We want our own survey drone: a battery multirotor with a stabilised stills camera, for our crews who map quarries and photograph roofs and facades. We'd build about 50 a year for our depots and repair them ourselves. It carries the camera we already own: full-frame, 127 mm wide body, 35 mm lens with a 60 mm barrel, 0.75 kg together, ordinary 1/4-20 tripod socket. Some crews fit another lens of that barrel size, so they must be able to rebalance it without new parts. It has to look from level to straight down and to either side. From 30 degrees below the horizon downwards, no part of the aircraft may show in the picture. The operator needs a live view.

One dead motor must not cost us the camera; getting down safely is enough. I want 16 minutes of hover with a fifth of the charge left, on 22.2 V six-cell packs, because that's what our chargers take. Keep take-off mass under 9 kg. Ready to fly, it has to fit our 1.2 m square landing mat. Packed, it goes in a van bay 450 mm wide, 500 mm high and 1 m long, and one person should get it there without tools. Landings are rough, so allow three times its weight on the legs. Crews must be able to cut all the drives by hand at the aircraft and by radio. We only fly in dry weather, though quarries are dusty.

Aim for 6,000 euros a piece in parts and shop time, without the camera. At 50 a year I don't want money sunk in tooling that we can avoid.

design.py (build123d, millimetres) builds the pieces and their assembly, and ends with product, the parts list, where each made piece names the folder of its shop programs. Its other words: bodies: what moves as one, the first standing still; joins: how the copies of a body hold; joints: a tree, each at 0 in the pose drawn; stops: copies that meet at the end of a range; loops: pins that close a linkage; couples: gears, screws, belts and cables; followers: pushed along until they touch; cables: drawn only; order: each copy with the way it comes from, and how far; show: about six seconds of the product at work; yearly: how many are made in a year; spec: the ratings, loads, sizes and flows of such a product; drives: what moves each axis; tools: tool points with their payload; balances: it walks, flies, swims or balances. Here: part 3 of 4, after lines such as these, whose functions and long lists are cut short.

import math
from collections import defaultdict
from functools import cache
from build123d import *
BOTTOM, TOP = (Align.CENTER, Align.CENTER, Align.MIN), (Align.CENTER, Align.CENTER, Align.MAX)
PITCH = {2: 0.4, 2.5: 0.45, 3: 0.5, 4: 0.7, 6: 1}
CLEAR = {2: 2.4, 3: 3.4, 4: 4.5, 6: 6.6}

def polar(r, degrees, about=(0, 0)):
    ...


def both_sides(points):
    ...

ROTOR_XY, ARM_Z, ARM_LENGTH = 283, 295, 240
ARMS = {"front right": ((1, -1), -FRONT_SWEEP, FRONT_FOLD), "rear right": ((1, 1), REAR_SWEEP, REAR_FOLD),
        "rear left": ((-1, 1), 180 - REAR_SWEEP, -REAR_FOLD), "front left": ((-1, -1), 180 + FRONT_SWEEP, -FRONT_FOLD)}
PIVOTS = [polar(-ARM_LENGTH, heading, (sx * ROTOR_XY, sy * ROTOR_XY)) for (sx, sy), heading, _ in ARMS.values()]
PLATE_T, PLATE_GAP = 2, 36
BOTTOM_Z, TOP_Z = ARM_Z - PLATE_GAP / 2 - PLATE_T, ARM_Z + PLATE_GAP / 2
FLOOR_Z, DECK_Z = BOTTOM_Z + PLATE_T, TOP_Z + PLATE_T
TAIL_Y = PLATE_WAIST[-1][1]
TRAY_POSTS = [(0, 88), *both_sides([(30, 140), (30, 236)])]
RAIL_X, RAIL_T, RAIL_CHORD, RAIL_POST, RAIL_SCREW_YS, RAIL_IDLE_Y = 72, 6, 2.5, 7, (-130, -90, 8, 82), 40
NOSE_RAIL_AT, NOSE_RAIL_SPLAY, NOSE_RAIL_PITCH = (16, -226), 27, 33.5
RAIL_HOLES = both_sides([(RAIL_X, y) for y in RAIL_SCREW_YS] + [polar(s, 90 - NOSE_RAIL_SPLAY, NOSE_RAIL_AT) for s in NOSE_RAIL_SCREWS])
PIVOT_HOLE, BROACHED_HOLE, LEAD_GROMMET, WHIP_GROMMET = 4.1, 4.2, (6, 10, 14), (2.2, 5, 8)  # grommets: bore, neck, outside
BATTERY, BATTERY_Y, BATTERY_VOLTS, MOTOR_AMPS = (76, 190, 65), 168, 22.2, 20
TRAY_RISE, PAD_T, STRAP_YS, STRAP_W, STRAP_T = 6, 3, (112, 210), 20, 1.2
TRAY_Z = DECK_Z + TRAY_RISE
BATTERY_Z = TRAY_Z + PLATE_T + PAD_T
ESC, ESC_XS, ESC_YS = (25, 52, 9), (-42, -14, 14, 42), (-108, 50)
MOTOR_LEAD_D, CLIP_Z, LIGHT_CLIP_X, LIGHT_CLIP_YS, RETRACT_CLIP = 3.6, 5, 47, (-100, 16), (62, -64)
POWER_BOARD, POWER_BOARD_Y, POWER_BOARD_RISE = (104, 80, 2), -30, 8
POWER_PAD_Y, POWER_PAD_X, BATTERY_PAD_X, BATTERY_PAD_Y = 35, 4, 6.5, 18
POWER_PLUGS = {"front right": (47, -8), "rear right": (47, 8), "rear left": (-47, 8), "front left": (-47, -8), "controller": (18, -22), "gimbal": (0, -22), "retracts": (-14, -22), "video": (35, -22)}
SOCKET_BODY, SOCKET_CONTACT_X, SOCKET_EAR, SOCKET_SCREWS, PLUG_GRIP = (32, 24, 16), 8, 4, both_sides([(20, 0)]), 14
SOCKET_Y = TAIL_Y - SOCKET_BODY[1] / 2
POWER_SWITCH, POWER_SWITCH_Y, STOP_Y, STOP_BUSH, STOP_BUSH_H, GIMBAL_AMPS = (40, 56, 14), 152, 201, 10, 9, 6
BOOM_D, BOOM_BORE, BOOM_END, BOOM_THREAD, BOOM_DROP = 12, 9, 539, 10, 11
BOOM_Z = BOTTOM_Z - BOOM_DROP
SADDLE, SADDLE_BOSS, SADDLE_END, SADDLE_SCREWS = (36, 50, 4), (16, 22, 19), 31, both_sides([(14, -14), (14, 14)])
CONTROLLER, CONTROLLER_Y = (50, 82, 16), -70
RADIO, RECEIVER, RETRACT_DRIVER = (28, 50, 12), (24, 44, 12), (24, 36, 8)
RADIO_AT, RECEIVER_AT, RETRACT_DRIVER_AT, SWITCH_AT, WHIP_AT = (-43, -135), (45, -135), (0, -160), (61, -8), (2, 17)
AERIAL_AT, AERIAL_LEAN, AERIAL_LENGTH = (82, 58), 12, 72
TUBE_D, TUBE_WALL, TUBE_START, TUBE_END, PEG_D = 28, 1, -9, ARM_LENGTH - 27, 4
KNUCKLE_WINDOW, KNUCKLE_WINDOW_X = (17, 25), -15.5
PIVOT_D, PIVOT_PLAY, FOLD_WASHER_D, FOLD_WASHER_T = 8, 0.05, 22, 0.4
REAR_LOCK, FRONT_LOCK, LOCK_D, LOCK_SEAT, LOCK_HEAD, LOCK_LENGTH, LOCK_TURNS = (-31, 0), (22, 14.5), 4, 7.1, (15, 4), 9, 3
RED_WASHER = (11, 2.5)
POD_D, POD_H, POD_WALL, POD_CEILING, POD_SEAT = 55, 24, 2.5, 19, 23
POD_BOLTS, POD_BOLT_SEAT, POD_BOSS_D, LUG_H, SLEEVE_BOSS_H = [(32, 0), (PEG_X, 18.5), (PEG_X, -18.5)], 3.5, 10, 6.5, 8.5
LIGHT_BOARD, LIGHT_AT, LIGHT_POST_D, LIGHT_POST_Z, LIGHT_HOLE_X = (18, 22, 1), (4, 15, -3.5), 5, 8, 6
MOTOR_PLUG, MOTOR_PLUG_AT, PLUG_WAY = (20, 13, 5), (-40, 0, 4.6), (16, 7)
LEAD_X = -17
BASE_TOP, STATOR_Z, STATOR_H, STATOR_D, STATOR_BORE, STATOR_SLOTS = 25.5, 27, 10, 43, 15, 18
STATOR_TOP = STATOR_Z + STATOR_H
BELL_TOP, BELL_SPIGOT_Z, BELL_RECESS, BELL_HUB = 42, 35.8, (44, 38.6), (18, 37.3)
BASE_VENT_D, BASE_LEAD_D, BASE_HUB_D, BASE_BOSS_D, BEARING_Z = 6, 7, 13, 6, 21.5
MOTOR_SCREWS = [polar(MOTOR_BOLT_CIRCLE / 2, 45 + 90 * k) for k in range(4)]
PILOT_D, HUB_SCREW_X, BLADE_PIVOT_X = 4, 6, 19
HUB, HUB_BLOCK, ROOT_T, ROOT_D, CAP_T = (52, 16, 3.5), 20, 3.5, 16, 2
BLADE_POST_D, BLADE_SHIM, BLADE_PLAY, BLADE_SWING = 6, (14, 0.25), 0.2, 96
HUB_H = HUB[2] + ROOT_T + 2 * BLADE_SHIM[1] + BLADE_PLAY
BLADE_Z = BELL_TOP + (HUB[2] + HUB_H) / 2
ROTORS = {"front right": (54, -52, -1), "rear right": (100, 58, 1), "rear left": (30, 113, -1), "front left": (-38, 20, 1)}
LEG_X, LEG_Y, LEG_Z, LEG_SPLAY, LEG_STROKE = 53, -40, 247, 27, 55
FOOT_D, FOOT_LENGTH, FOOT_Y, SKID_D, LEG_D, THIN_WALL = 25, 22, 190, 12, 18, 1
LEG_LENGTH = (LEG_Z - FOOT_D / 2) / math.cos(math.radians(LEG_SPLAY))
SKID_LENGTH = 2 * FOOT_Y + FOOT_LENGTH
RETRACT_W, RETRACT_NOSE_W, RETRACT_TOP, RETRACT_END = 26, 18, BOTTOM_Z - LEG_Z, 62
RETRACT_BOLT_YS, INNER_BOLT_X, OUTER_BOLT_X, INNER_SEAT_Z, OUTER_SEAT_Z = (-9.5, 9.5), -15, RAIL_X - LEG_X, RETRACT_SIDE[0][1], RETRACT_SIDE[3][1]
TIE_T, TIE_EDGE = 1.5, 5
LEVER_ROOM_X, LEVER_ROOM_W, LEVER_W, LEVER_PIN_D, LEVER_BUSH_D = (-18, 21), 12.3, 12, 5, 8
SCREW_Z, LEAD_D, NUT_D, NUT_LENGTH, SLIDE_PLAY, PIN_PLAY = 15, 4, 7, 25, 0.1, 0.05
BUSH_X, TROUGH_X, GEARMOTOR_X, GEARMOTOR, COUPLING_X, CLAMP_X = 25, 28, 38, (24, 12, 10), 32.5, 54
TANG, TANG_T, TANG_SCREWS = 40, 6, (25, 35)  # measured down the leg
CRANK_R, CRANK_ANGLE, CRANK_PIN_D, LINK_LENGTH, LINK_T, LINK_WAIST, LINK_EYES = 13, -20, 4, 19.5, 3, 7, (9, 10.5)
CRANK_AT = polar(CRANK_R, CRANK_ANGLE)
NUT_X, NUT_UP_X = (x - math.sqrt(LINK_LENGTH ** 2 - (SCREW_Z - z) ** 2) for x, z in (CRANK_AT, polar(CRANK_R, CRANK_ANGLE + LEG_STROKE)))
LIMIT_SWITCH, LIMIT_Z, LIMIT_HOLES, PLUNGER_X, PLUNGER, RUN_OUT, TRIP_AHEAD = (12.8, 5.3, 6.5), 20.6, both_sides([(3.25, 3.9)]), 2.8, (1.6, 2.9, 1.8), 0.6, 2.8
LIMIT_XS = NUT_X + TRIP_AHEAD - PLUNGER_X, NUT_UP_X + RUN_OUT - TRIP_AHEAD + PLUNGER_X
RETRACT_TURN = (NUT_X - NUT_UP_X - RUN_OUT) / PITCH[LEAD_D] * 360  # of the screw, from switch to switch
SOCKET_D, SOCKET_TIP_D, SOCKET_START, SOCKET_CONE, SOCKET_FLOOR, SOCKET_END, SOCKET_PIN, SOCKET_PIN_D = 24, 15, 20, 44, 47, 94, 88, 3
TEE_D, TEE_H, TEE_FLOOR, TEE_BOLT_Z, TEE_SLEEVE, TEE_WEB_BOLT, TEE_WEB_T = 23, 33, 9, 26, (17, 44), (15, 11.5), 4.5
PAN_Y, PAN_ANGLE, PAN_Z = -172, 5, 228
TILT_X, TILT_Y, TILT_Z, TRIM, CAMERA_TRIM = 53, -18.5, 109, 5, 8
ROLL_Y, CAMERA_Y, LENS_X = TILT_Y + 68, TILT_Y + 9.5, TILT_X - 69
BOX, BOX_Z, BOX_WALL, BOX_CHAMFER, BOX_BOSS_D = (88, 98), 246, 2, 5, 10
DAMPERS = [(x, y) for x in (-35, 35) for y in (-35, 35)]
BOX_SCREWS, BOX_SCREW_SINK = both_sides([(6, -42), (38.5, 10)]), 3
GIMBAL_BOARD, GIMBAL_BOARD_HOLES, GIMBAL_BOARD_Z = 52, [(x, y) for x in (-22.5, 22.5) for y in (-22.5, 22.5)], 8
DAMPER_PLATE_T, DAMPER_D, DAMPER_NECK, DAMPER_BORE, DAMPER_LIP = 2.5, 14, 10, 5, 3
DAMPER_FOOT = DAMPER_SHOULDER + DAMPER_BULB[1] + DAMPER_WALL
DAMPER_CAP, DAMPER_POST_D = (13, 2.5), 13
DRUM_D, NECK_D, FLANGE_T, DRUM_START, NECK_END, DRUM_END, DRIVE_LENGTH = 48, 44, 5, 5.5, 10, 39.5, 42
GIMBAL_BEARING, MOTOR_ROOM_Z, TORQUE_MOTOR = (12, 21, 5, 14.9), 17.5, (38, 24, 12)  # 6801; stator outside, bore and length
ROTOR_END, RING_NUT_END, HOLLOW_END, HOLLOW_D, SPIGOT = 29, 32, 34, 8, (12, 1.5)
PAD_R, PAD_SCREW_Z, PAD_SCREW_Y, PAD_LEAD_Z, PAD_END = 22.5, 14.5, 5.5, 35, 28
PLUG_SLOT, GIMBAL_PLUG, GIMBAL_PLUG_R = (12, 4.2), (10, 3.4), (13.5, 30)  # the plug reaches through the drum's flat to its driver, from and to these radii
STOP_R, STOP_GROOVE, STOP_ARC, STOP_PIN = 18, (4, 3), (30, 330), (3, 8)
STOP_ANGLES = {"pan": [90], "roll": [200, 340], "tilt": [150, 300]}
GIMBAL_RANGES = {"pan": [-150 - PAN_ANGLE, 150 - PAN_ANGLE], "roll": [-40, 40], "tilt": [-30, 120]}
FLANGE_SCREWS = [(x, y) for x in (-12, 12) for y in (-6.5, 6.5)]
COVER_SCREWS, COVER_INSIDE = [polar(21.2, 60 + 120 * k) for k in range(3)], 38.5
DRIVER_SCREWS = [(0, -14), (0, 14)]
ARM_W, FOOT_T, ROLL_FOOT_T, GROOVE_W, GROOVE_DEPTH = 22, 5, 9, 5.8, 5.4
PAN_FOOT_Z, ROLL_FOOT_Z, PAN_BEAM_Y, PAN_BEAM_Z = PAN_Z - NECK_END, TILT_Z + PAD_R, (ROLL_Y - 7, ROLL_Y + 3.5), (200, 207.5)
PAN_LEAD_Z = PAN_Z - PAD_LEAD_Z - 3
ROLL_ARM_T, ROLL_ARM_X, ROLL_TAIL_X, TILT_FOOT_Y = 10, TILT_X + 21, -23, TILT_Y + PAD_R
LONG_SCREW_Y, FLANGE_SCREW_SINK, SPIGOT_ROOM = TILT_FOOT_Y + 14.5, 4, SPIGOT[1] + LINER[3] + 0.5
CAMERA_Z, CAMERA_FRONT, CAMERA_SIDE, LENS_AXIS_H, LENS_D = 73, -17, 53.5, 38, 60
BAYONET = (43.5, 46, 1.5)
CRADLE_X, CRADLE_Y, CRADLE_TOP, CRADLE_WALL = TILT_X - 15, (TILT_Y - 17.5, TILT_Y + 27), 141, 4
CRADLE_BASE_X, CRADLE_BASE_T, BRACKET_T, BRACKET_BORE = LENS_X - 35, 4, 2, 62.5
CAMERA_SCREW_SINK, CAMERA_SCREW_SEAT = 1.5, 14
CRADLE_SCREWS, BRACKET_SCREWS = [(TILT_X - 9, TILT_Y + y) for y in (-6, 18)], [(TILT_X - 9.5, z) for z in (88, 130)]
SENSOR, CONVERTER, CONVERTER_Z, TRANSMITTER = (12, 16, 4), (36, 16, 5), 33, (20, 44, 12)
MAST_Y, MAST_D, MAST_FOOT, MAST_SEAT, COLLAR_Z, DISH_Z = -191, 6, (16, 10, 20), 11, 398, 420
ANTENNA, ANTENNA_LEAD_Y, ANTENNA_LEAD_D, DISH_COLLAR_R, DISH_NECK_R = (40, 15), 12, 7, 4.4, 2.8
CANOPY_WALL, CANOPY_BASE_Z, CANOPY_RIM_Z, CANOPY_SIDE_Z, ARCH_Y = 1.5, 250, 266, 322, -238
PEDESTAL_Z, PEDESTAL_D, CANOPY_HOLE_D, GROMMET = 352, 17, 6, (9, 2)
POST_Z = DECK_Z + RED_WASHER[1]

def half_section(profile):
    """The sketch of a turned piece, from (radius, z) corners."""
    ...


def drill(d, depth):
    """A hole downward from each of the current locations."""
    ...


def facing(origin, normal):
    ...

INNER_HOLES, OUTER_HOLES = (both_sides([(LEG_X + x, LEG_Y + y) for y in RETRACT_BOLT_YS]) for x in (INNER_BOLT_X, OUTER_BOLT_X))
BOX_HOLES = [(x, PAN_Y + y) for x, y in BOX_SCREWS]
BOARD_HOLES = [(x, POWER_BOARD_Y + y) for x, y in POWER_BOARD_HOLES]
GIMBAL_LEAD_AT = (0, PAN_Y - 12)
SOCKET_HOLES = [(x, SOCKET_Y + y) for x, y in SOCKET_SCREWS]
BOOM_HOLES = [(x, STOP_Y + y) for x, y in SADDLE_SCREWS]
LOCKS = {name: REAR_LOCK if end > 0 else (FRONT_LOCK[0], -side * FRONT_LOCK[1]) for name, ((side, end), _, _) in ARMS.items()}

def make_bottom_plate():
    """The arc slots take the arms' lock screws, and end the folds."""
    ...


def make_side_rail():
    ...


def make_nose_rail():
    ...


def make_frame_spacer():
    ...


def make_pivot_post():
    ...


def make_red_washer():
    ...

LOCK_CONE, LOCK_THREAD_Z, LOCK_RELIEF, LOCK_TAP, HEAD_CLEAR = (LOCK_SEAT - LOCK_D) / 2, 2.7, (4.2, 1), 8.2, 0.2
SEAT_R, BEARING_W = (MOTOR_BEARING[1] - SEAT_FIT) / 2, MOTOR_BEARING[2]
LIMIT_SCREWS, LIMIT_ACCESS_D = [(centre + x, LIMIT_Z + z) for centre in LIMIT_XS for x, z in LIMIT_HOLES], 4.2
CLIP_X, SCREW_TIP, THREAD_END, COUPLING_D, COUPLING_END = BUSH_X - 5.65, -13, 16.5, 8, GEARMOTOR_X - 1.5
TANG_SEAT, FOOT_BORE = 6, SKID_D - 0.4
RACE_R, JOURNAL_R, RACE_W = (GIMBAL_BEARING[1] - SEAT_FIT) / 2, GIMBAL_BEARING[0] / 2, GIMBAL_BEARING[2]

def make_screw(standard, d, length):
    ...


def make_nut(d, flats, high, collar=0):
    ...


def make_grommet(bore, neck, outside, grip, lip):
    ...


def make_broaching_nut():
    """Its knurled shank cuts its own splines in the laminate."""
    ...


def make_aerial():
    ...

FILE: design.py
def make_camera():
    """Full-frame mirrorless body; the origin is its tripod socket."""
    with BuildPart() as camera:
        with Locations((CAMERA_SIDE - 127 / 2, 0, 0)):
            Box(127, -2 * CAMERA_FRONT, 69, align=BOTTOM)
        fillet(camera.edges().filter_by(Axis.Z), 5)
        fillet(camera.edges().group_by(Axis.Z)[-1], 2.5)
        for z, front in ((0, -39), (28, -40), (47, -38), (53, -42), (59, -40), (67, -24)):  # grip
            with BuildSketch(Plane.XY.offset(z)):
                with Locations((-58, front / 2)):
                    RectangleRounded(30, -front, 11)
        loft(ruled=True)
        for z, width, front, back in ((65, 54, -16.5, 20), (76, 48, -16.5, 24), (89, 32, -10, 24)):  # viewfinder
            with BuildSketch(Plane.XY.offset(z)):
                with Locations((0, (front + back) / 2)):
                    RectangleRounded(width, back - front, 3)
        loft(ruled=True)
        with Locations((0, 8, 88)):
            Box(21, 20, 4, align=BOTTOM)
        with Locations((-38, 3, 68)):
            Cylinder(10, 7, align=BOTTOM)
        with Locations((-61, 6, 68)):
            Cylinder(8.5, 3, align=BOTTOM)
        with Locations(Location((-57, -31, 61), (25, 0, 0))):
            Cylinder(7.5, 5, align=BOTTOM)
            Cylinder(4.5, 6.5, align=BOTTOM)
        with Locations(facing((-58, -34, 53), (0, 0, 1))):
            Cylinder(9.5, 4)
        with Locations(facing((0, CAMERA_FRONT, LENS_AXIS_H), (0, -1, 0))):
            Cylinder(LENS_D / 2 + 0.5, 7, align=BOTTOM)
            with Locations((0, 0, 7)):
                drill(BAYONET[0], 5)
            with Locations((0, 0, 7 - BAYONET[2])):
                drill(BAYONET[1], 5 - BAYONET[2])
        with Locations(facing((-30, CAMERA_FRONT, 62), (0, -1, 0))):  # focus lamp
            drill(4, 0.6)
        with Locations(facing((-35, CAMERA_FRONT, 20), (0, -1, 0))):  # lens release
            Cylinder(3, 2, align=BOTTOM)
        with BuildSketch(Plane.XZ):  # strap lug
            with Locations((CAMERA_SIDE - 127, 59)):
                SlotOverall(10, 6)
            with Locations((CAMERA_SIDE - 127 - 2.2, 59)):
                Circle(1.2, mode=Mode.SUBTRACT)
        extrude(amount=1.5, both=True)
        with Locations(facing((0, 0, 0), (0, 0, -1))):
            drill(6.35, 6.5)
    return camera.part


def make_lens():
    """35 mm lens on an E mount, with its cap on."""
    throat, claws, lip = BAYONET[0] / 2, BAYONET[1] / 2, BAYONET[2]
    with BuildPart() as lens:
        revolve(half_section([(0, -4.5), (claws, -4.5), (claws, -lip), (throat, -lip), (throat, 0), (LENS_D / 2, 0), (LENS_D / 2, 11), (29, 11.5), (29, 12.5), (LENS_D / 2, 13), (LENS_D / 2, 26), (27.5, 30), (24, 35), (22.5, 35), (22.5, 39), (21.5, 40), (0, 40)]), Axis.Z)
        with BuildSketch(Plane.XY.offset(40)):
            Circle(17)
            Rectangle(40, 14, mode=Mode.SUBTRACT)
            Rectangle(23, 40, mode=Mode.INTERSECT)
        extrude(amount=-2.5, mode=Mode.SUBTRACT)
    return lens.part


def make_camera_screw():
    with BuildPart() as screw:
        revolve(half_section([(0, -8), (2.6, -8), (3.175, -7.4), (3.175, 0), (6.5, 0), (6.5, 2), (5.5, 3), (0, 3)]), Axis.Z)
        with Locations((0, 0, 3)):
            Box(14, 1.6, 1.5, align=TOP, mode=Mode.SUBTRACT)
    return screw.part


# ---------------------------------------------------------------- where each copy stands, what it moves with, and how it goes in

PLACES, BODIES = defaultdict(list), defaultdict(list, frame=[])
JOINS, JOINTS, STOPS, LOOPS, COUPLES, FOLLOWERS, DRIVES, CABLES = [], [], [], [], [], [], [], []
UP, DOWN, FLIP, WORLD = (0, 0, 1), (0, 0, -1), Location((0, 0, 0), (180, 0, 0)), Location()
SCREW_NAMES = {"Cap": "ISO4762", "Button": "ISO7380", "Flanged": "ISO7380-2", "Countersunk": "ISO10642", "Set": "ISO4026"}


def spot(x=0, y=0, z=0, turn=0):
    return Location((x, y, z), (0, 0, turn))


def axes(origin, x_dir, z_dir):
    return Plane(origin, x_dir=x_dir, z_dir=z_dir).location


def point(frame, *xyz):
    return (frame * Location(xyz)).position


def way(frame, direction):
    return point(frame, *direction) - frame.position


def copy(piece, place, body):
    PLACES[piece].append(place)
    BODIES[body].append(name := f"{piece}-{len(PLACES[piece])}")
    return name


def put(steps, piece, places, body="frame", comes=UP, travel=40, **more):
    """One step of the assembly: copies of a piece come in from a direction of their own."""
    several = isinstance(places, list)
    names = [copy(piece, place, body) for place in (places if several else [places])]
    steps.append({"put": names, "from": way(places[0] if several else places, comes), "travel": travel, **more})
    return names if several else names[0]


def put_unit(steps, pieces, place, bodies, comes, travel=40):
    """The two parts of a bought bearing or gear motor go in together."""
    names = [copy(piece, place, body) for piece, body in zip(pieces, bodies)]
    steps.append({"put": names, "from": way(place, comes), "travel": travel})
    return names


def put_group(steps, name, group, comes, travel):
    steps += [{"group": name, "steps": group}, {"put": ["@" + name], "from": comes, "travel": travel}]


def join(how, piece, *others):
    JOINS.extend([piece, other, how] for other in others)


def lead(d, finish, *corners):
    """A cable through (body, point) corners, which it rounds at a little over three diameters."""
    points = [Vector(p) for _, p in corners]
    ways = [(b - a).normalized() for a, b in zip(points, points[1:])]
    through = [[corners[0][0], points[0], ways[0]]]
    for (body, _), p, before, after in zip(corners[1:], points[1:], ways, ways[1:]):
        reach = max(3.3 * d * math.tan(math.radians(before.get_angle(after)) / 2), d)
        through += [[body, p - before * reach, before], [body, p + after * reach, after]]
    CABLES.append({"d": d, "finish": finish + " rubber", "through": through + [[corners[-1][0], points[-1], ways[-1]]]})


def on(body, frame, *points):
    return [(body, point(frame, *p)) for p in points]


def pod_with_motor(pod, turn, arm, rotor, sense):
    """A pod half with its motor, whose bearings are pressed by their outer rings and slide on the shaft. Returns its steps and the half."""
    bell, motor, half, spun = [], [], [], pod * spot(turn=turn)
    cap = put(bell, "Motor bell", spun, rotor)
    shaft = put(bell, "Motor shaft", spun, rotor)
    ring = put(bell, "Flux ring", spun, rotor, DOWN)
    magnets = put(bell, "Magnet ring", spun, rotor, DOWN)
    base = put(motor, "Motor base", pod, arm)
    bearing = lambda z, comes: put_unit(motor, ("Motor bearing outer", "Motor bearing inner"), pod * spot(z=z), (arm, rotor), comes)[0]
    join("press", bearing(STATOR_TOP - BEARING_W, UP), base)
    stator = put(motor, "Motor stator", pod, arm)
    put_group(motor, rotor + " bell", bell, way(pod, UP), 40)
    put(motor, "Motor spacer", spun, rotor, DOWN)
    join("press", bearing(BEARING_Z, DOWN), base)
    put(motor, "Washer M2.5", spun * spot(z=BEARING_Z) * FLIP, rotor)
    put(motor, "Button screw M2.5x5", spun * spot(z=BEARING_Z - 0.5) * FLIP, rotor)
    shell = put(half, "Pod half", pod, arm)
    put_group(half, rotor + " motor", motor, way(pod, UP), 30)
    put(half, "Washer screw M3x6", [pod * spot(x, y, POD_CEILING) * FLIP for x, y in MOTOR_SCREWS], arm)
    join("press", shaft, cap)
    join("glue", ring, cap, magnets)
    join("glue", stator, base)
    JOINTS.append({"name": rotor, "type": "hinge", "on": arm, "moves": rotor, "at": point(pod, 0, 0, STATOR_Z), "axis": [0, 0, sense]})
    DRIVES.append({"joint": rotor, "by": [stator, magnets], "rated": 0.3, "peak": 0.55, "speed": 6000 * 6})
    return half, shell


def propeller(steps, seat, rotor, sense, upright):
    """The blades swing between PTFE shims: a hand folds them for transport, and their own pull straightens them."""
    group, top, posts = [], BELL_TOP + HUB_H, [seat * spot(turn=a) * spot(BLADE_PIVOT_X) for a in (0, 180)]
    hub = put(group, "Propeller hub", seat * spot(z=BELL_TOP), rotor)
    put(group, "Blade shim", [post * spot(z=BELL_TOP + HUB[2]) for post in posts], rotor)
    for k, post in enumerate(posts, 1):
        name = f"{rotor} blade {k}"
        piece = put(group, "Blade CCW" if sense > 0 else "Blade CW", post * spot(z=BLADE_Z) * upright, name, tuple(way(upright, UP)))
        JOINTS.append({"name": name, "type": "hinge", "on": rotor, "moves": name, "at": point(post, 0, 0, BLADE_Z), "axis": UP, "range": [-BLADE_SWING, BLADE_SWING], "holds_by": "load"})
        STOPS.extend({"joint": name, "at": end, "between": [piece, hub]} for end in (-BLADE_SWING, BLADE_SWING))
    put(group, "Blade shim", [post * spot(z=top - BLADE_SHIM[1]) for post in posts], rotor)
    put(group, "Propeller cap", seat * spot(z=top), rotor)
    put(group, "Button screw M3x8", [post * spot(z=top + CAP_T) for post in posts], rotor)
    put_group(steps, rotor + " propeller", group, way(seat, UP), 20)
    # These two screws lie off the axis, and drive the hub in either sense.
    put(steps, "Cap screw M3x14", [seat * spot(x, 0, top + CAP_T) for x in (HUB_SCREW_X, -HUB_SCREW_X)], rotor)


def folding_arm(name, pivot, propellers):
    """Knuckle, tube and pod with both motors. Returns its steps."""
    ((_, end), heading, _), (upper_angle, lower_angle, sense) = ARMS[name], ROTORS[name]
    arm, boom, root = name + " arm", [], spot(*pivot, ARM_Z, heading)
    pod, halves = root * spot(ARM_LENGTH), []
    for level, flip, turn, hand in (("lower", FLIP, heading - lower_angle, -sense), ("upper", WORLD, upper_angle - heading, sense)):
        halves.append(pod_with_motor(pod * flip, turn, arm, f"{name} {level} rotor", hand))
        propeller(propellers, pod * flip * spot(turn=turn), f"{name} {level} rotor", hand, flip)
    (steps, shell), (lid, _) = halves
    join("glue", shell, *put(steps, "Sleeve nut", [pod * spot(x, y, -POD_BOLT_SEAT) * FLIP for x, y in POD_BOLTS], arm))
    for side in (1, -1):
        join("glue", shell, put(steps, "Light board", pod * axes((LIGHT_AT[0], side * LIGHT_AT[1], LIGHT_AT[2]), (side, 0, 0), (0, side, 0)), arm, (0, -1, 0)))
        join("glue", shell, put(steps, "Pod lens", pod * spot(turn=90 - 90 * side), arm))
    tube = put(boom, "Arm tube", root, arm)
    put(boom, "Motor plug", [pod * flip * spot(*MOTOR_PLUG_AT) for flip in (WORLD, FLIP)], arm, (1, 0, 0))
    put_group(steps, name + " tube", boom, UP, 40)
    put_group(steps, name + " upper half", lid, UP, 50)
    put(steps, "Flanged screw M3x6", [pod * spot(x, y, POD_BOLT_SEAT) for x, y in POD_BOLTS], arm)
    join("glue", tube, shell, put(steps, "Knuckle" if end > 0 else "Front knuckle", root, arm, (-1, 0, 0), 60))
    return steps


def arm_lock(steps, name, pivot, bottom):
    """The thumb screw that clamps an arm to the bottom plate, and the fold that it frees."""
    (_, heading, fold), (x, y), lock = ARMS[name], LOCKS[name], name + " lock"
    place, overtravel = spot(*pivot, BOTTOM_Z, heading) * spot(x, y), math.degrees((CLEAR[LOCK_D] - LOCK_D) / 2 / math.hypot(x, y))
    screw, ends = put(steps, "Lock screw", place, lock, DOWN, 20), [-overtravel, abs(fold) + overtravel]
    JOINTS.extend([{"name": name + " fold", "type": "hinge", "on": "frame", "moves": name + " arm", "at": [*pivot, ARM_Z], "axis": [0, 0, math.copysign(1, fold)], "range": ends,
                    "after": {lock: 360 * LOCK_TURNS, **stowed_rotors(name)}, "holds_by": [screw, bottom]},
                   {"name": lock, "type": "screw", "on": name + " arm", "moves": lock, "at": place.position, "axis": DOWN, "pitch": PITCH[LOCK_D], "range": [0, 360 * math.ceil((LOCK_LENGTH - PLATE_T - LOCK_RELIEF[1]) / PITCH[LOCK_D])], "comes_out": True}])
    STOPS.extend([{"joint": lock, "at": 0, "between": [screw, bottom]}, *({"joint": name + " fold", "at": end, "between": [screw, bottom]} for end in ends)])


def landing_gear(name, side):
    """Retract, leg and skid. The lead screw locks itself, and the driver brakes it at the limit switches.
    Returns the steps that build the retract, and those that put the leg on it."""
    steps, strut, fitting, skid, leg, nut, screw = [], [], [], [], name + " leg", name + " nut", name + " screw"
    unit, splay = spot(side * LEG_X, LEG_Y, LEG_Z, 90 - 90 * side), math.radians(LEG_SPLAY)
    across, spindle = unit * Plane.XZ.location, unit * axes((0, 0, SCREW_Z), UP, (1, 0, 0))
    crank, link = across * spot(*CRANK_AT, 0, math.degrees(math.atan2(SCREW_Z - CRANK_AT[1], NUT_X - CRANK_AT[0]))), name + " link"
    down = unit * axes((0, 0, 0), (math.cos(splay), 0, math.sin(splay)), (math.sin(splay), 0, -math.cos(splay))) * spot(turn=90 - 90 * side)
    tee = down * axes((0, 0, LEG_LENGTH), (0, 1, 0), (-1, 0, 0))
    housing, lever_steps = put(steps, "Retract housing", unit), []
    join("press", put(steps, "Flanged bush", spindle * spot(z=BUSH_X), travel=50), housing)
    lever = put(lever_steps, "Leg lever", across * spot(turn=LEG_SPLAY - 90), leg)
    join("press", put(lever_steps, "Lever bush", across, leg), lever)
    links = [put(lever_steps, "Toggle link", crank * spot(z=z * (TANG_T + LINK_T + SLIDE_PLAY) / 2), link, (0, 0, z)) for z in (1, -1)]
    join("press", put(lever_steps, "Crank pin", crank * spot(z=-LEVER_W / 2), link), *links)
    put_group(steps, name + " lever", lever_steps, DOWN, 40)
    join("press", put(steps, "Lever pin", across * spot(z=-RETRACT_W / 2)), housing)
    barrel = put(steps, "Barrel nut", across * spot(NUT_X, SCREW_Z), nut)
    thread = put(steps, "Lead screw", spindle, screw, travel=80)
    put(steps, "E-clip", spindle * spot(z=CLIP_X + 0.03, turn=180), screw, (-1, 0, 0), 25)
    eye, tip = (LINK_EYES[1] + PLUNGER[0]) / 2, LIMIT_Z - PLUNGER[2] + PLUNGER[0] / 2
    for end, x, turn, pressed in (("down", LIMIT_XS[0], 0, SCREW_Z + math.sqrt(eye ** 2 - TRIP_AHEAD ** 2) - tip), ("up", LIMIT_XS[1], 180, 0)):
        switch, limit = unit * spot(x, (LEVER_ROOM_W - LIMIT_SWITCH[1]) / 2, LIMIT_Z, turn), f"{name} {end} switch"
        steps.append({"put": [copy("Limit switch", switch, "frame"), plunger := copy("Limit plunger", switch * spot(z=pressed), limit)], "from": UP, "travel": 20})
        JOINTS.append({"name": limit, "type": "slide", "on": "frame", "moves": limit, "at": point(switch, PLUNGER_X, 0, 0), "axis": UP, "range": [-pressed, 1.2 - pressed]})
        FOLLOWERS.append({"joint": limit, "between": [plunger, links[1]], "toward": -1})
    put(steps, "Cap screw M2x10", [unit * facing((x, LEVER_ROOM_W / 2 - LIMIT_SWITCH[1], z), (0, -1, 0)) for x, z in LIMIT_SCREWS])
    motor = put_unit(steps, ("Retract motor", "Retract motor shaft"), spindle * spot(z=GEARMOTOR_X) * FLIP, ("frame", screw), DOWN)
    put(steps, "Set screw M3x3", spindle * facing((COUPLING_D / 2, 0, COUPLING_X), (1, 0, 0)), screw)
    put(steps, "Set screw M3x3", unit * facing((CLAMP_X, RETRACT_NOSE_W / 2, SCREW_Z), (0, 1, 0)))
    socket = put(strut, "Leg socket", down, leg)
    tube = put(strut, "Leg tube", down, leg, travel=60)
    join("press", put(strut, "Spring pin", down * facing((0, 0, SOCKET_PIN), (0, 1, 0)), leg), socket)
    runner = put(skid, "Skid tube", tee * axes((0, 0, 0), UP, (1, 0, 0)), leg)
    for end in (1, -1):
        join("press", put(skid, "Skid foot", tee * facing((end * FOOT_Y, 0, 0), (end, 0, 0)), leg), runner)
        join("glue", put(skid, "Skid plug", tee * facing((end * SKID_LENGTH / 2, 0, 0), (end, 0, 0)), leg), runner)
    back = tee * Location((0, 0, 0), (0, 180, 0))
    put(strut, "Tee half", back, leg)
    put_group(strut, name + " skid", skid, way(tee, UP), 30)
    put(strut, "Tee half", tee, leg)
    put(strut, "Cap screw M3x30", tee * spot(0, TEE_BOLT_Z, TEE_D / 2 + 0.5), leg)
    put(strut, "Cap screw M3x14", [tee * spot(x, y, TEE_WEB_T) for x, y in both_sides([TEE_WEB_BOLT])], leg)
    put(strut, "Lock nut M3", [back * spot(0, TEE_BOLT_Z, TEE_D / 2 + 0.5), *(back * spot(x, y, TEE_WEB_T) for x, y in both_sides([TEE_WEB_BOLT]))], leg)
    put_group(fitting, leg, strut, way(down, UP), 40)
    put(fitting, "Button screw M3x14", [down * facing((0, TANG_SEAT, s), (0, 1, 0)) for s in TANG_SCREWS], leg)
    join("glue", tube, socket)
    ends = [-RUN_OUT, NUT_X - NUT_UP_X]
    JOINTS.extend([{"name": leg, "type": "hinge", "on": "frame", "moves": leg, "at": unit.position, "axis": way(across, UP), "range": [0, LEG_STROKE], "lifted": True},
                   {"name": link, "type": "hinge", "on": leg, "moves": link, "at": crank.position, "axis": way(across, UP)},
                   {"name": nut, "type": "slide", "on": "frame", "moves": nut, "at": point(unit, NUT_X, 0, SCREW_Z), "axis": way(unit, (-1, 0, 0)), "range": ends, "lifted": True},
                   {"name": screw, "type": "hinge", "on": "frame", "moves": screw, "at": point(spindle, 0, 0, BUSH_X), "axis": way(spindle, UP), "range": [0, RETRACT_TURN], "lifted": True}])
    LOOPS.append({"between": [link, nut], "at": point(unit, NUT_X, 0, SCREW_Z), "axis": way(across, UP)})
    COUPLES.append({"follows": nut, "drive": screw, "ratio": PITCH[LEAD_D] / 360, "between": [barrel, thread]})
    STOPS.extend({"joint": nut, "at": end, "between": [barrel, housing]} for end in ends)
    DRIVES.append({"joint": screw, "by": motor, "rated": 0.03, "peak": 0.08, "speed": 300 * 6})
    return steps, fitting


DRIVER_Z = COVER_INSIDE - 1.2


def gimbal_drive(name, drum_at, shaft_at, drum_body, shaft_body, parent, axis):
    """One of the three equal direct drives. A pigtail from its driver hangs out of its shaft, so it is wired without being opened. Returns its steps and its driver."""
    steps, lid = [], []
    bearing = lambda z, comes: put_unit(steps, ("Gimbal bearing outer", "Gimbal bearing inner"), drum_at * spot(z=z), (drum_body, shaft_body), comes)[0]
    drum = put(steps, "Gimbal drum", drum_at, drum_body)
    join("press", drum, bearing(DRUM_START, DOWN))
    shaft = put(steps, "Gimbal shaft", shaft_at, shaft_body, DOWN)
    put(steps, "Gimbal spacer", shaft_at, shaft_body)
    join("press", drum, bearing(MOTOR_ROOM_Z - RACE_W, UP))
    stator = put(steps, "Torque stator", drum_at, drum_body)
    pins = put(steps, "Stop pin", [shaft_at * spot(*polar(STOP_R, a), STOP_PIN[1] / 2, a) for a in STOP_ANGLES[name]], shaft_body, DOWN)
    liner = put(steps, "Shaft liner", shaft_at * spot(z=-SPIGOT[1]), shaft_body, DOWN)
    rotor = put(steps, "Torque rotor", shaft_at, shaft_body)
    put(steps, "Ring nut", shaft_at, shaft_body)
    magnet = put(steps, "Encoder magnet", shaft_at, shaft_body)
    put(lid, "Gimbal cover", drum_at, drum_body)
    driver = put(lid, "Axis driver", drum_at * spot(z=COVER_INSIDE), drum_body, DOWN)
    put(lid, "Cap screw M2x4", [drum_at * spot(x, y, DRIVER_Z) * FLIP for x, y in DRIVER_SCREWS], drum_body)
    put_group(steps, name + " cover", lid, way(drum_at, UP), 20)
    put(steps, "Countersunk screw M2x6", [drum_at * spot(x, y, DRIVE_LENGTH) for x, y in COVER_SCREWS], drum_body)
    join("press", shaft, *pins)
    join("glue", stator, drum)
    join("glue", shaft, rotor, magnet, liner)
    for phase in (30, 150, 330):
        lead(1, "white", *on(drum_body, drum_at, (*polar(15.3, phase), DRIVER_Z), (*polar(15.3, phase), MOTOR_ROOM_Z + TORQUE_MOTOR[2] + 2)))
    JOINTS.append({"name": name, "type": "hinge", "on": parent, "moves": name, "at": point(drum_at, 0, 0, NECK_END), "axis": axis, "range": GIMBAL_RANGES[name]})
    DRIVES.append({"joint": name, "by": [stator, rotor] if drum_body == parent else [rotor, stator], "rated": 0.22, "peak": 0.4, "speed": 300})
    return steps, driver


MOUNT, PAN = spot(0, PAN_Y), spot(0, PAN_Y, 0, PAN_ANGLE)
CAMERA_AT = PAN * spot(LENS_X, CAMERA_Y, CAMERA_Z)

def gimbal():
    """Returns the steps that build it, and those that fit the camera."""
    steps, yoke, payload, outfit = [], [], [], []
    pan_flange, roll_flange, tilt_flange = MOUNT * axes((0, 0, PAN_Z), (1, 0, 0), DOWN), PAN * axes((0, ROLL_Y, TILT_Z), (1, 0, 0), (0, 1, 0)), PAN * axes((TILT_X, TILT_Y, TILT_Z), DOWN, (1, 0, 0))
    pan_drum, roll_drum, tilt_drum = PAN * axes((0, 0, PAN_Z), (0, 1, 0), DOWN), PAN * axes((0, ROLL_Y, TILT_Z), UP, (0, 1, 0)), PAN * axes((TILT_X, TILT_Y, TILT_Z), (0, 1, 0), (1, 0, 0))
    pad_screws = lambda drum, grip: [drum * facing((PAD_R + grip, y, PAD_SCREW_Z), (1, 0, 0)) for y in (-PAD_SCREW_Y, PAD_SCREW_Y)]
    flange_screws = lambda flange, grip: [flange * spot(x, y, -grip) * FLIP for x, y in FLANGE_SCREWS]
    hanger, pan_driver = gimbal_drive("pan", pan_drum, pan_flange, "pan", "frame", "frame", UP)
    roll_drive, roll_driver = gimbal_drive("roll", roll_drum, roll_flange, "pan", "roll", "pan", way(PAN, (0, 1, 0)))
    tilt_drive, tilt_driver = gimbal_drive("tilt", tilt_drum, tilt_flange, "roll", "tilt", "roll", way(PAN, (1, 0, 0)))

    plate = put(hanger, "Damper plate", MOUNT * spot(z=PAN_Z))
    put(hanger, "Cap screw M3x6", flange_screws(pan_flange, DAMPER_PLATE_T))
    join("snap", plate, *put(hanger, "Damper", [MOUNT * spot(x, y, PAN_Z) for x, y in DAMPERS], comes=DOWN))

    put(yoke, "Roll arm", PAN * spot(z=TILT_Z), "roll")
    put_group(yoke, "roll drive", roll_drive, way(roll_drum, UP), 20)
    put(yoke, "Cap screw M3x10", flange_screws(roll_flange, ROLL_ARM_T - FLANGE_SCREW_SINK), "roll")
    put_group(yoke, "tilt drive", tilt_drive, way(tilt_drum, (-1, 0, 0)), 30)
    put(yoke, "Cap screw M3x20", pad_screws(tilt_drum, LONG_SCREW_Y - TILT_FOOT_Y), "roll", travel=60)
    side = put(yoke, "Cradle side", PAN, "tilt", (-1, 0, 0), 20)
    put(yoke, "Cap screw M3x8", flange_screws(tilt_flange, CRADLE_WALL), "tilt")
    sensor = tilt_flange * spot(0, CRADLE_Y[1] - TILT_Y - SENSOR[1] / 2 - 1, -CRADLE_WALL) * FLIP
    join("glue", put(yoke, "Inertial sensor", sensor, "tilt"), side)
    pan_arm = put(yoke, "Pan arm", PAN, "pan")
    put(yoke, "Cap screw M3x14", pad_screws(roll_drum, ROLL_FOOT_T), "pan", travel=90)
    join("glue", put(yoke, "Cable sleeve", PAN * facing((0, PAN_BEAM_Y[0], PAN_LEAD_Z), (0, 1, 0)), "pan"), pan_arm)

    box = put(steps, "Gimbal box", MOUNT * spot(z=BOX_Z))
    join("snap", put(steps, "Box grommet", MOUNT * spot(z=BOX_Z)), box)
    put(steps, "Gimbal controller", MOUNT * spot(z=BOX_Z + GIMBAL_BOARD_Z))
    put(steps, "Button screw M3x6", [MOUNT * spot(x, y, BOX_Z + GIMBAL_BOARD_Z + 1.6) for x, y in GIMBAL_BOARD_HOLES])
    join("glue", put(steps, "Video transmitter", MOUNT * axes((BOX[0] / 2, 0, BOX_Z + 11), UP, (1, 0, 0))), box)
    put(steps, "Damper post", [MOUNT * spot(x, y, BOX_Z) for x, y in DAMPERS], comes=DOWN)
    put_group(steps, "pan drive", hanger, DOWN, 40)
    caps = [MOUNT * spot(x, y, PAN_Z - DAMPER_FOOT) * FLIP for x, y in DAMPERS]
    put(steps, "Damper cap", caps)
    put(steps, "Countersunk screw M3x8", [cap * spot(z=DAMPER_CAP[1]) for cap in caps])
    put_group(steps, "yoke", yoke, way(PAN, (0, 1, 0)), 150)
    put(steps, "Cap screw M3x10", pad_screws(pan_drum, FOOT_T), "pan")
    for drum, body, driver in ((pan_drum, "pan", pan_driver), (roll_drum, "pan", roll_driver), (tilt_drum, "roll", tilt_driver)):
        steps.append({"put": [plug := copy("Gimbal plug", drum, body)], "path": [way(drum, (PAD_R + 1 - GIMBAL_PLUG_R[0], 0, 0)), way(drum, (0, 40, 0))]})
        join("press", plug, driver)  # its sprung contacts hold it
    put(steps, "Cradle base", PAN * spot(z=CAMERA_Z - CRADLE_BASE_T), "tilt", DOWN)
    put(steps, "Countersunk screw M3x12", [PAN * spot(x, y, CAMERA_Z - CRADLE_BASE_T) * FLIP for x, y in CRADLE_SCREWS], "tilt")

    # The converter is plugged and taped on the camera's side, and goes into the cradle's room with it.
    mount, converter = CAMERA_AT * Plane.XZ.location * spot(0, LENS_AXIS_H, 7 - CAMERA_FRONT), CAMERA_AT * axes((CAMERA_SIDE, 0, CONVERTER_Z), DOWN, (1, 0, 0))
    outfit.append({"put": [camera := copy("Camera", CAMERA_AT, "tilt"), copy("Lens", mount, "tilt")]})
    join("glue", put(outfit, "Video converter", converter, "tilt"), camera)
    put_group(payload, "camera", outfit, way(PAN, (-1, 0, 0)), 120)
    put(payload, "Camera screw", CAMERA_AT * spot(z=CAMERA_SCREW_SINK - CRADLE_BASE_T) * FLIP, "tilt")
    front = PAN * Plane.XZ.offset(-CRADLE_Y[0]).location
    put(payload, "Lens bracket", front, "tilt", travel=60)
    put(payload, "Button screw M3x8", [front * spot(x, z, BRACKET_T) for x, z in BRACKET_SCREWS], "tilt")

    # Two 22 AWG supply cores, the screened bus and a video coax run side by side from board to board.
    plug_end, groove_y = GIMBAL_PLUG_R[1], ROLL_Y - GROOVE_DEPTH + 1
    for k, d, colour in ((-2.05, 1.4, "red"), (-0.6, 1.4, "black"), (0.75, 1.2, "white"), (2, 1.1, "grey")):
        lead(d, colour, *on("frame", MOUNT, (k, 4, BOX_Z + GIMBAL_BOARD_Z), (k, 0, BOX_Z - 6), (k, 0, PAN_Z - 5)), *on("pan", pan_drum, (0, k, DRIVER_Z)))
        lead(d, colour, *on("pan", pan_drum, (plug_end, k, PAD_LEAD_Z)), *on("pan", PAN, (k, PAN_BEAM_Y[0], PAN_LEAD_Z), (k, PAN_BEAM_Y[1] + 15, PAN_LEAD_Z)),
             *on("pan", roll_drum, (plug_end + 20, k, PAD_LEAD_Z), (plug_end, k, PAD_LEAD_Z)))
        lead(d, colour, *on("pan", roll_drum, (k, 0, DRIVER_Z)), *on("roll", PAN, (0, groove_y, TILT_Z + k), (ROLL_ARM_X, groove_y, TILT_Z + k)),
             *on("roll", tilt_drum, (plug_end + 15, k, PAD_LEAD_Z), (plug_end, k, PAD_LEAD_Z)))
        lead(d, colour, *on("roll", tilt_drum, (0, k, DRIVER_Z)), *on("tilt", tilt_flange, (k, 0, -CRADLE_WALL - SENSOR[2] / 2)), *on("tilt", sensor, (k, SENSOR[1] / 2 - 1, SENSOR[2] / 2)))
        lead(d, colour, *on("tilt", sensor, (k, 1 - SENSOR[1] / 2, SENSOR[2] / 2), (k, -SENSOR[1] / 2 - 7, SENSOR[2] / 2)),
             *on("tilt", converter, (k + 11, CONVERTER[1] / 2 + 15, CONVERTER[2] / 2), (k + 11, CONVERTER[1] / 2 - 1, CONVERTER[2] / 2)))
    return steps, payload


def airframe():
    """The whole order of assembly."""
    order, deck, propellers, mast, legs = [], [], [], [], []
    under = lambda places, z: [spot(x, y, z) * FLIP for x, y in places]
    over = lambda places, z: [spot(x, y, z) for x, y in places]

    bottom = put(order, "Bottom plate", spot(z=BOTTOM_Z))
    join("press", bottom, *put(order, "Broaching nut", over(INNER_HOLES + BOX_HOLES + BOOM_HOLES, FLOOR_Z)))
    join("snap", bottom, *put(order, "Lead grommet", over([GIMBAL_LEAD_AT, (0, STOP_Y)], BOTTOM_Z)))
    join("snap", put(order, "Whip grommet", spot(*WHIP_AT, BOTTOM_Z)), bottom)
    put(order, "Frame spacer", over(TRAY_POSTS, FLOOR_Z))
    put(order, "Side rail", over(both_sides([(RAIL_X, 0)]), FLOOR_Z))
    put(order, "Nose rail", [spot(side * NOSE_RAIL_AT[0], NOSE_RAIL_AT[1], FLOOR_Z, -side * NOSE_RAIL_SPLAY) for side in (1, -1)])
    put(order, "Button screw M3x8", under(TRAY_POSTS + RAIL_HOLES, BOTTOM_Z))
    put(order, "Pivot post", over(PIVOTS, FLOOR_Z))
    put(order, "Red washer", under(PIVOTS, BOTTOM_Z))
    put(order, "Button screw M4x10", under(PIVOTS, BOTTOM_Z - RED_WASHER[1]))
    put(order, "Board standoff", over(BOARD_HOLES, FLOOR_Z))
    put(order, "Button screw M3x5", under(BOARD_HOLES, BOTTOM_Z))
    for piece, side in (("Video aerial", 1), ("Aerial", -1)):
        put(order, piece, spot(side * AERIAL_AT[0], AERIAL_AT[1], BOTTOM_Z, 90 - 90 * side), comes=DOWN)
    put(order, "Thin nut M6", over(both_sides([AERIAL_AT]), FLOOR_Z))
    for name, side in (("right", 1), ("left", -1)):
        retract, fitting = landing_gear(name, side)
        put_group(order, name + " retract", retract, DOWN, 40)
        legs += fitting
    put(order, "Cap screw M3x30", under(OUTER_HOLES, LEG_Z + OUTER_SEAT_Z))
    put(order, "Retract tie", spot(0, LEG_Y, LEG_Z + INNER_SEAT_Z - TIE_T), comes=DOWN)
    put(order, "Cap screw M3x40", under(INNER_HOLES, LEG_Z + INNER_SEAT_Z - TIE_T), travel=50)
    order += legs
    head, payload = gimbal()
    put_group(order, "gimbal", head, DOWN, 40)
    bolts = [copy("Cap screw M3x30", place, "frame") for place in under(BOX_HOLES, BOX_Z + BOX_SCREW_SINK)]
    order.append({"put": bolts, "path": [[0, 0, -65], [0, -160, 0]]})
    join("glue", bottom, *put(order, "Speed controller", over([(x, y) for y in ESC_YS for x in ESC_XS], FLOOR_Z)))
    join("glue", bottom, *put(order, "Cable clip", over([(x, y + math.copysign(ESC[1] / 2 + 4, y)) for y in ESC_YS for x in ESC_XS] + both_sides([RETRACT_CLIP]), FLOOR_Z)))
    put(order, "Power board", spot(0, POWER_BOARD_Y, FLOOR_Z + POWER_BOARD_RISE))
    put(order, "Button screw M3x5", over(BOARD_HOLES, FLOOR_Z + POWER_BOARD_RISE + POWER_BOARD[2]))
    # The whole heavy circuit lies on the bottom plate, and is soldered while the frame is open.
    join("glue", put(order, "Power switch", spot(0, POWER_SWITCH_Y, FLOOR_Z)), bottom)
    socket = put(order, "Battery socket", spot(0, SOCKET_Y, FLOOR_Z))
    put(order, "Button screw M3x6", under(SOCKET_HOLES, BOTTOM_Z))
    # The button's leads are soldered to it first, and drawn through the boom as it is screwed in.
    tail, stop = [], axes((0, BOOM_END, BOOM_Z), (1, 0, 0), (0, -1, 0))
    saddle = put(tail, "Boom saddle", spot(0, STOP_Y, BOTTOM_Z))
    join("glue", put(tail, "Stop boom", stop, comes=DOWN), saddle)
    put(tail, "Stop switch", stop, comes=DOWN)
    put_group(order, "stop boom", tail, DOWN, 40)
    put(order, "Button screw M3x8", under(BOOM_HOLES, BOTTOM_Z - SADDLE[2]))
    put(order, "Fold washer", over(PIVOTS, FLOOR_Z))
    for name, pivot in zip(ARMS, PIVOTS):
        put_group(order, name + " arm", folding_arm(name, pivot, propellers), UP, 60)
        arm_lock(order, name, pivot, bottom)
    put(order, "Fold washer", over(PIVOTS, TOP_Z - FOLD_WASHER_T))

    top = put(deck, "Top plate", spot(z=TOP_Z))
    join("snap", put(deck, "Whip grommet", spot(*WHIP_AT, TOP_Z)), top)
    put(deck, "Arming switch", spot(*SWITCH_AT, TOP_Z), comes=DOWN)
    put(deck, "Panel nut", spot(*SWITCH_AT, DECK_Z))
    join("glue", top, *put(deck, "Cable clip", under(both_sides([(LIGHT_CLIP_X, y) for y in LIGHT_CLIP_YS]), TOP_Z)))
    foot = put(deck, "Mast foot", spot(0, MAST_Y, DECK_Z))
    put(deck, "Button screw M4x8", spot(0, MAST_Y, TOP_Z) * FLIP)
    put_group(order, "deck", deck, UP, 40)
    put(order, "Button screw M3x8", over(RAIL_HOLES, DECK_Z))
    put(order, "Red washer", over(PIVOTS, DECK_Z))
    put(order, "Canopy post", over(PIVOTS, POST_Z))
    put(order, "Tray sleeve", over(TRAY_POSTS, DECK_Z))
    tray = put(order, "Battery tray", spot(0, BATTERY_Y, TRAY_Z))
    put(order, "Countersunk screw M3x16", over(TRAY_POSTS, TRAY_Z + PLATE_T))
    join("glue", put(order, "Battery pad", spot(0, BATTERY_Y, TRAY_Z + PLATE_T)), tray)
    join("glue", put(order, "Controller pad", spot(0, CONTROLLER_Y, DECK_Z)), top, put(order, "Flight controller", spot(0, CONTROLLER_Y, DECK_Z + PAD_T)))
    for piece, at in (("Telemetry radio", RADIO_AT), ("Control receiver", RECEIVER_AT), ("Retract driver", RETRACT_DRIVER_AT)):
        join("glue", put(order, piece, spot(*at, DECK_Z)), top)
    rod = put(mast, "Mast", spot(0, MAST_Y, DECK_Z + MAST_SEAT))
    join("glue", put(mast, "Antenna dish", spot(0, MAST_Y, COLLAR_Z)), rod, put(mast, "Antenna", spot(0, MAST_Y, DISH_Z)))
    put_group(order, "mast", mast, UP, 30)
    join("glue", rod, foot)
    battery = put(order, "Battery", spot(0, BATTERY_Y, BATTERY_Z), travel=80)
    for y in STRAP_YS:
        order.append({"put": [strap := copy("Battery strap", spot(0, y, TRAY_Z), "frame")], "in_place": "tied"})
        join("tie", strap, battery, tray)
    hood = []
    canopy = put(hood, "Canopy", WORLD)
    for grommet in put(hood, "Canopy grommet", over(PIVOTS, PEDESTAL_Z - CANOPY_WALL)):
        join("snap", grommet, canopy)
    put_group(order, "canopy", hood, UP, 200)
    put(order, "Canopy nut", over(PIVOTS, PEDESTAL_Z + GROMMET[1]))
    order += payload + propellers
    join("press", put(order, "Battery plug", spot(0, TAIL_Y, FLOOR_Z + SOCKET_BODY[2] / 2), comes=(0, 1, 0)), socket)  # last of all; its sprung contacts hold it
    return order


def stowed_rotors(name):
    """Before an arm folds, the propellers on its side are turned clear of each other and of the canopy."""
    side, turns = name.split()[1], {}
    for arm, lie in ((f"front {side}", 7), (f"rear {side}", 0 if "front" in name else 58)):
        upper, lower, sense = ROTORS[arm]
        lie = lie if side == "right" else -lie
        turns |= {f"{arm} upper rotor": (lie - upper) * sense % 180, f"{arm} lower rotor": (lower - lie) * sense % 180}
    return turns


def harness():
    """The heavy leads are soldered, except at the motors' plugs."""
    fixed = lambda *points: on("frame", WORLD, *points)
    board_z, bay_z, esc_z = FLOOR_Z + POWER_BOARD_RISE + POWER_BOARD[2], TOP_Z - 6, FLOOR_Z + ESC[2]
    port_z, front_y, side_x = DECK_Z + PAD_T + CONTROLLER[2] / 2, CONTROLLER_Y - CONTROLLER[1] / 2 + 1, CONTROLLER[0] / 2
    driver_y, driver_z, switch_z = RETRACT_DRIVER_AT[1] + RETRACT_DRIVER[1] / 2 - 1, DECK_Z + RETRACT_DRIVER[2] / 2, FLOOR_Z + POWER_SWITCH[2]
    plug = {name: (x, POWER_BOARD_Y + y) for name, (x, y) in POWER_PLUGS.items()}
    rise = lambda name, z, dx=0, dy=0: [(plug[name][0] + dx, plug[name][1] + dy, board_z), (plug[name][0] + dx, plug[name][1] + dy, z)]
    for (name, ((side, end), heading, _)), pivot in zip(ARMS.items(), PIVOTS):
        arm, root, esc_y = name + " arm", spot(*pivot, ARM_Z, heading), ESC_YS[end > 0]
        outer, inner, plug_x = esc_y + end * ESC[1] / 2, esc_y - end * (ESC[1] / 2 - 3), ARM_LENGTH + MOTOR_PLUG_AT[0]
        # The front arms' leads pass the nose rail and bow to the far side, which leaves them the slack for the fold; the rear ones' slacken as they fold.
        for level, x in ((1, side * end * ESC_XS[3]), (-1, side * end * ESC_XS[2])):
            z = MOTOR_PLUG_AT[2] * level
            lead(MOTOR_LEAD_D, "black", *on(arm, root, (ARM_LENGTH + LEAD_X, 0, level * (BASE_TOP + 0.4)), (ARM_LENGTH + LEAD_X, 0, z), (plug_x + MOTOR_PLUG[0] / 2, 0, z)))
            if end > 0:
                way_in = [*on(arm, root, (KNUCKLE_WINDOW_X + 1, -7 * side, z), (KNUCKLE_WINDOW_X + 1, 32 * side, z)), *fixed((x, outer + 30 + 10 * level, FLOOR_Z + CLIP_Z))]
            else:
                way_in = [*on(arm, root, (TUBE_START, -7 * side, z)), *fixed((side * (-10 - 4 * level), -213 + 2 * side, ARM_Z + z + 2 * side), (x, outer - 22, FLOOR_Z + CLIP_Z))]
            lead(MOTOR_LEAD_D, "black", *on(arm, root, (plug_x - MOTOR_PLUG[0] / 2, 0, z), (60, -7 * side, z)), *way_in, *fixed((x, outer, FLOOR_Z + CLIP_Z)))
            for pole, colour in ((1, "red"), (-1, "black")):
                px, py = x + pole * POWER_PAD_X, POWER_BOARD_Y + end * POWER_PAD_Y
                lead(2.4, colour, *fixed((px, inner, esc_z), (px, inner, esc_z + 10), (px, py, esc_z + 10), (px, py, board_z)))
            if end < 0:
                lead(1.4, "white", *fixed((x, inner, esc_z), (x, inner, bay_z - 5), (x / 3.5, -124, bay_z - 5), (x / 3.5, -124, port_z), (x / 3.5, front_y, port_z)))
            else:
                y = -36 - abs(x) / 7
                lead(1.4, "white", *fixed((x, inner, esc_z), (x, inner, bay_z - 3), (side * 42, y, bay_z - 3), (side * 42, y, port_z), (side * side_x, y, port_z)))
            z, clip = 1.1 * level, (side * LIGHT_CLIP_X + 0.9 * level, LIGHT_CLIP_YS[end > 0] + 12 * end, TOP_Z - CLIP_Z)
            if end > 0:
                way_in = [*on(arm, root, (KNUCKLE_WINDOW_X + 2, -7 * side, z), (KNUCKLE_WINDOW_X + 2, 28 * side, z)), *fixed((side * 60, 118, ARM_Z + 9 + z))]
            else:
                way_in = [*on(arm, root, (TUBE_START, -7 * side, z)), *fixed((side * 9, -209, ARM_Z + z), (side * 12, -148, ARM_Z + 11 + z))]
            light_x = ARM_LENGTH + LIGHT_AT[0] - LIGHT_HOLE_X
            lead(1.8, "red" if level > 0 else "white", *on(arm, root, (light_x, level * LIGHT_AT[1], 0), (light_x, level * 4, z), (60, -7 * side, z)), *way_in, *fixed(clip, *rise(name, clip[2], 0.9 * level, level)[::-1]))
    for pole, colour in ((1, "red"), (-1, "black")):
        x, z, pad_x, pad_y = pole * SOCKET_CONTACT_X, FLOOR_Z + SOCKET_BODY[2] / 2, pole * BATTERY_PAD_X, POWER_BOARD_Y + BATTERY_PAD_Y
        back_y, switch_ys = BATTERY_Y + BATTERY[1] / 2, [POWER_SWITCH_Y + end * (POWER_SWITCH[1] / 2 - 1) for end in (-1, 1)]
        lead(5, colour, *fixed((x, back_y, BATTERY_Z + 12), (x, back_y + 18, BATTERY_Z + 12), (x, back_y + 18, z), (x, TAIL_Y + PLUG_GRIP, z)))
        lead(5, colour, *fixed((x, TAIL_Y - SOCKET_BODY[1], z), (x, switch_ys[1], z - 1)))
        lead(5, colour, *fixed((pad_x, switch_ys[0], z - 1), (pad_x, switch_ys[0] - 12, z - 1), (pad_x, 75, board_z + 18), (pad_x, pad_y, board_z + 18), (pad_x, pad_y, board_z)))
        lead(1.2, colour, *fixed((2 * pole, BOOM_END - 22, BOOM_Z), (2 * pole, STOP_Y, BOOM_Z), (2 * pole, STOP_Y, bay_z), (2 * pole, POWER_SWITCH_Y + 18, bay_z), (2 * pole, POWER_SWITCH_Y + 18, switch_z)))
        lead(1.2, colour, *fixed((SWITCH_AT[0] + 2 * pole, SWITCH_AT[1], TOP_Z - 15), (SWITCH_AT[0] + 2 * pole, SWITCH_AT[1], DECK_Z - 26), (SWITCH_AT[0] + 2 * pole, -58, DECK_Z - 26), (52 + 2 * pole, -58, bay_z),
                                 (52 + 2 * pole, -58, port_z + 2 * pole), (side_x, -58, port_z + 2 * pole)))
        for side in (1, -1):
            y, x, motor_x = LEG_Y + 2.5 * pole, side * (5 + 0.7 * pole), side * (LEG_X + GEARMOTOR_X + GEARMOTOR[0] - 2)
            lead(1.2, colour, *fixed((motor_x, y, LEG_Z + SCREW_Z + GEARMOTOR[2] / 2), (motor_x, y, LEG_Z + 25), (side * 84, y, LEG_Z + 25), (side * 81, y, FLOOR_Z + 8),
                                     (side * (RETRACT_CLIP[0] - 0.7 * pole), y, FLOOR_Z + CLIP_Z), (side * (RETRACT_CLIP[0] - 0.7 * pole), RETRACT_CLIP[1] - 10, FLOOR_Z + CLIP_Z),
                                     (side * 58, -100, bay_z), (x, -133, bay_z), (x, -133, driver_z), (x, driver_y, driver_z)))
            # A twin lead from each limit switch, up through the bottom plate's window.
            x, y, switch_x = side * (7.3 + 0.7 * pole), LEG_Y + side * 3.5, side * (LEG_X + 2 + 4.5 * pole)
            lead(1.4, "grey", *fixed((switch_x, y, LEG_Z + LIMIT_Z + LIMIT_SWITCH[2]), (switch_x, y, FLOOR_Z + 4), (side * (56.5 + pole), RETRACT_CLIP[1], FLOOR_Z + 4), (side * (56.5 + pole), -76, FLOOR_Z + 8),
                                     (side * 54, -100, bay_z - 2 + pole), (x, -130, bay_z - 2), (x, -130, driver_z + 1), (x, driver_y, driver_z + 1)))
        k, z = -pole, port_z + pole
        lead(1.6, colour, *fixed(*rise("controller", bay_z - 3, k - 1), (43 + k, -64 + k, bay_z - 3), (43 + k, -64 + k, z), (side_x, -64 + k, z)))
        lead(1.6, colour, *fixed(*rise("gimbal", bay_z - 6, 2 * k), (k, GIMBAL_LEAD_AT[1], bay_z - 6), (k, GIMBAL_LEAD_AT[1], BOX_Z + GIMBAL_BOARD_Z + 1.6)))
        lead(1.6, colour, *fixed(*rise("retracts", bay_z, k), (k, -131, bay_z), (k, -131, driver_z), (k, driver_y, driver_z)))
        x, z = BOX[0] / 2 + 6 + k, BOX_Z + 11
        lead(1.6, colour, *fixed(*rise("video", bay_z - 8, k), (60, k - 110, bay_z - 8), (82, k - 110, bay_z - 8), (82, k - 110, BOX_Z + 18), (x, -135, z), (x, PAN_Y + TRANSMITTER[1] / 2 - 1, z)))
    # The battery's voltage and current go to the flight controller, and the receiver's kill channel to the power switch.
    lead(1.2, "yellow", *fixed(*rise("controller", bay_z - 3, 2), (46, -61, bay_z - 3), (46, -61, port_z - 3), (side_x, -61, port_z - 3)))
    for side, route in ((-1, [(-34, -33, port_z), (-side_x, -33, port_z)]), (1, [(54, 20, DECK_Z + 4), (48, -20, port_z + 6), (RECEIVER_AT[0], -100, DECK_Z + 6), (RECEIVER_AT[0], RECEIVER_AT[1] + RECEIVER[1] / 2 - 1, DECK_Z + 6)])):
        lead(1.4, "white", *fixed((side * 15, POWER_SWITCH_Y - 18, switch_z), (side * 15, POWER_SWITCH_Y - 18, bay_z), (side * 44, 55, bay_z), (side * 44, 50, DECK_Z + 4), *route))
    (x, y), z, transmitter_x, transmitter_y = GIMBAL_LEAD_AT, BOX_Z + GIMBAL_BOARD_Z + 1.6, BOX[0] / 2 + 6, PAN_Y + TRANSMITTER[1] / 2 - 1
    lead(1.2, "white", *fixed((8, front_y, port_z - 2), (8, -121, port_z - 2), (8, -121, bay_z - 10), (x, y + 1.8, bay_z - 10), (x, y + 1.8, z)))
    lead(1.2, "black", *fixed((x, y - 1.8, z), (x, y - 1.8, bay_z - 3), (55, -114, bay_z - 8), (82, -114, bay_z - 8), (82, -114, BOX_Z + 21), (transmitter_x, -138, BOX_Z + 14), (transmitter_x, transmitter_y, BOX_Z + 14)))
    lead(3.6, "dark grey", *fixed((0, MAST_Y + ANTENNA_LEAD_Y, DISH_Z), (0, MAST_Y + ANTENNA_LEAD_Y, COLLAR_Z + 12), (7, -169, port_z + 12), (0, -128, port_z + 2), (0, front_y, port_z + 2)))
    for (x, y), size in ((RADIO_AT, RADIO), (RECEIVER_AT, RECEIVER)):
        side, z = math.copysign(1, x), DECK_Z + size[2] / 2
        lead(2, "white", *fixed((x - 6 * side, y + size[1] / 2 - 1, z), (x - 6 * side, -92, z), (side * side_x, -92, z + 2)))
    # A coax to each rod aerial: on the left from the telemetry radio, on the right from the video transmitter.
    to_aerial = lambda side: [(side * 58, AERIAL_AT[1], bay_z - 3), (side * AERIAL_AT[0], AERIAL_AT[1], bay_z - 3), (side * AERIAL_AT[0], AERIAL_AT[1], BOTTOM_Z + 7)]
    z = DECK_Z + RADIO[2] / 2
    lead(1.8, "black", *fixed((RADIO_AT[0] - 3, RADIO_AT[1] + RADIO[1] / 2 - 1, z), (-54, -30, z), (-54, -28, bay_z), (-54, 2, bay_z), *to_aerial(-1)))
    lead(1.8, "black", *fixed((transmitter_x, transmitter_y, BOX_Z + 8), (transmitter_x, -132, BOX_Z + 8), (82, -105, BOX_Z + 16), (82, -105, bay_z - 12), (65, -101, bay_z - 12), (53, 30, bay_z - 8), *to_aerial(1)))
    lead(1.4, "white", *fixed((-12, front_y, port_z + 3), (-8, -150, port_z + 6), (-8, -150, DECK_Z + RETRACT_DRIVER[2])))
    lead(2.2, "black", *fixed((RECEIVER_AT[0] + 5, RECEIVER_AT[1] + RECEIVER[1] / 2 - 1, DECK_Z + 6), (58, -75, port_z + 9), (*WHIP_AT, port_z + 9), (*WHIP_AT, 105)))


ORDER = airframe()
harness()


def placed(piece, shape):
    return [place * shape for place in PLACES[piece]]


def screws(piece):
    kind, _, size = piece.split()
    d, length = map(float, size[1:].split("x"))
    return placed(piece, make_screw(SCREW_NAMES[kind], d, length))


if __name__ == "__main__":
    assembly = Compound(children=[
        *placed("Bottom plate", make_bottom_plate()),  # Bottom plate
        *placed("Broaching nut", make_broaching_nut()),  # Broaching nut
        *placed("Lead grommet", make_grommet(*LEAD_GROMMET, PLATE_T, 1.5)),  # Lead grommet
        *placed("Whip grommet", make_grommet(*WHIP_GROMMET, PLATE_T, 1.5)),  # Whip grommet
        *placed("Frame spacer", make_frame_spacer()),  # Frame spacer
        *placed("Side rail", make_side_rail()),  # Side rail
        *placed("Nose rail", make_nose_rail()),  # Nose rail
        *placed("Pivot post", make_pivot_post()),  # Pivot post
        *placed("Red washer", make_red_washer()),  # Red washer
        *placed("Board standoff", make_nut(3, 5.5, POWER_BOARD_RISE)),  # Board standoff
        *placed("Aerial", make_aerial()),  # Aerial
        *placed("Video aerial", make_aerial()),  # Video aerial
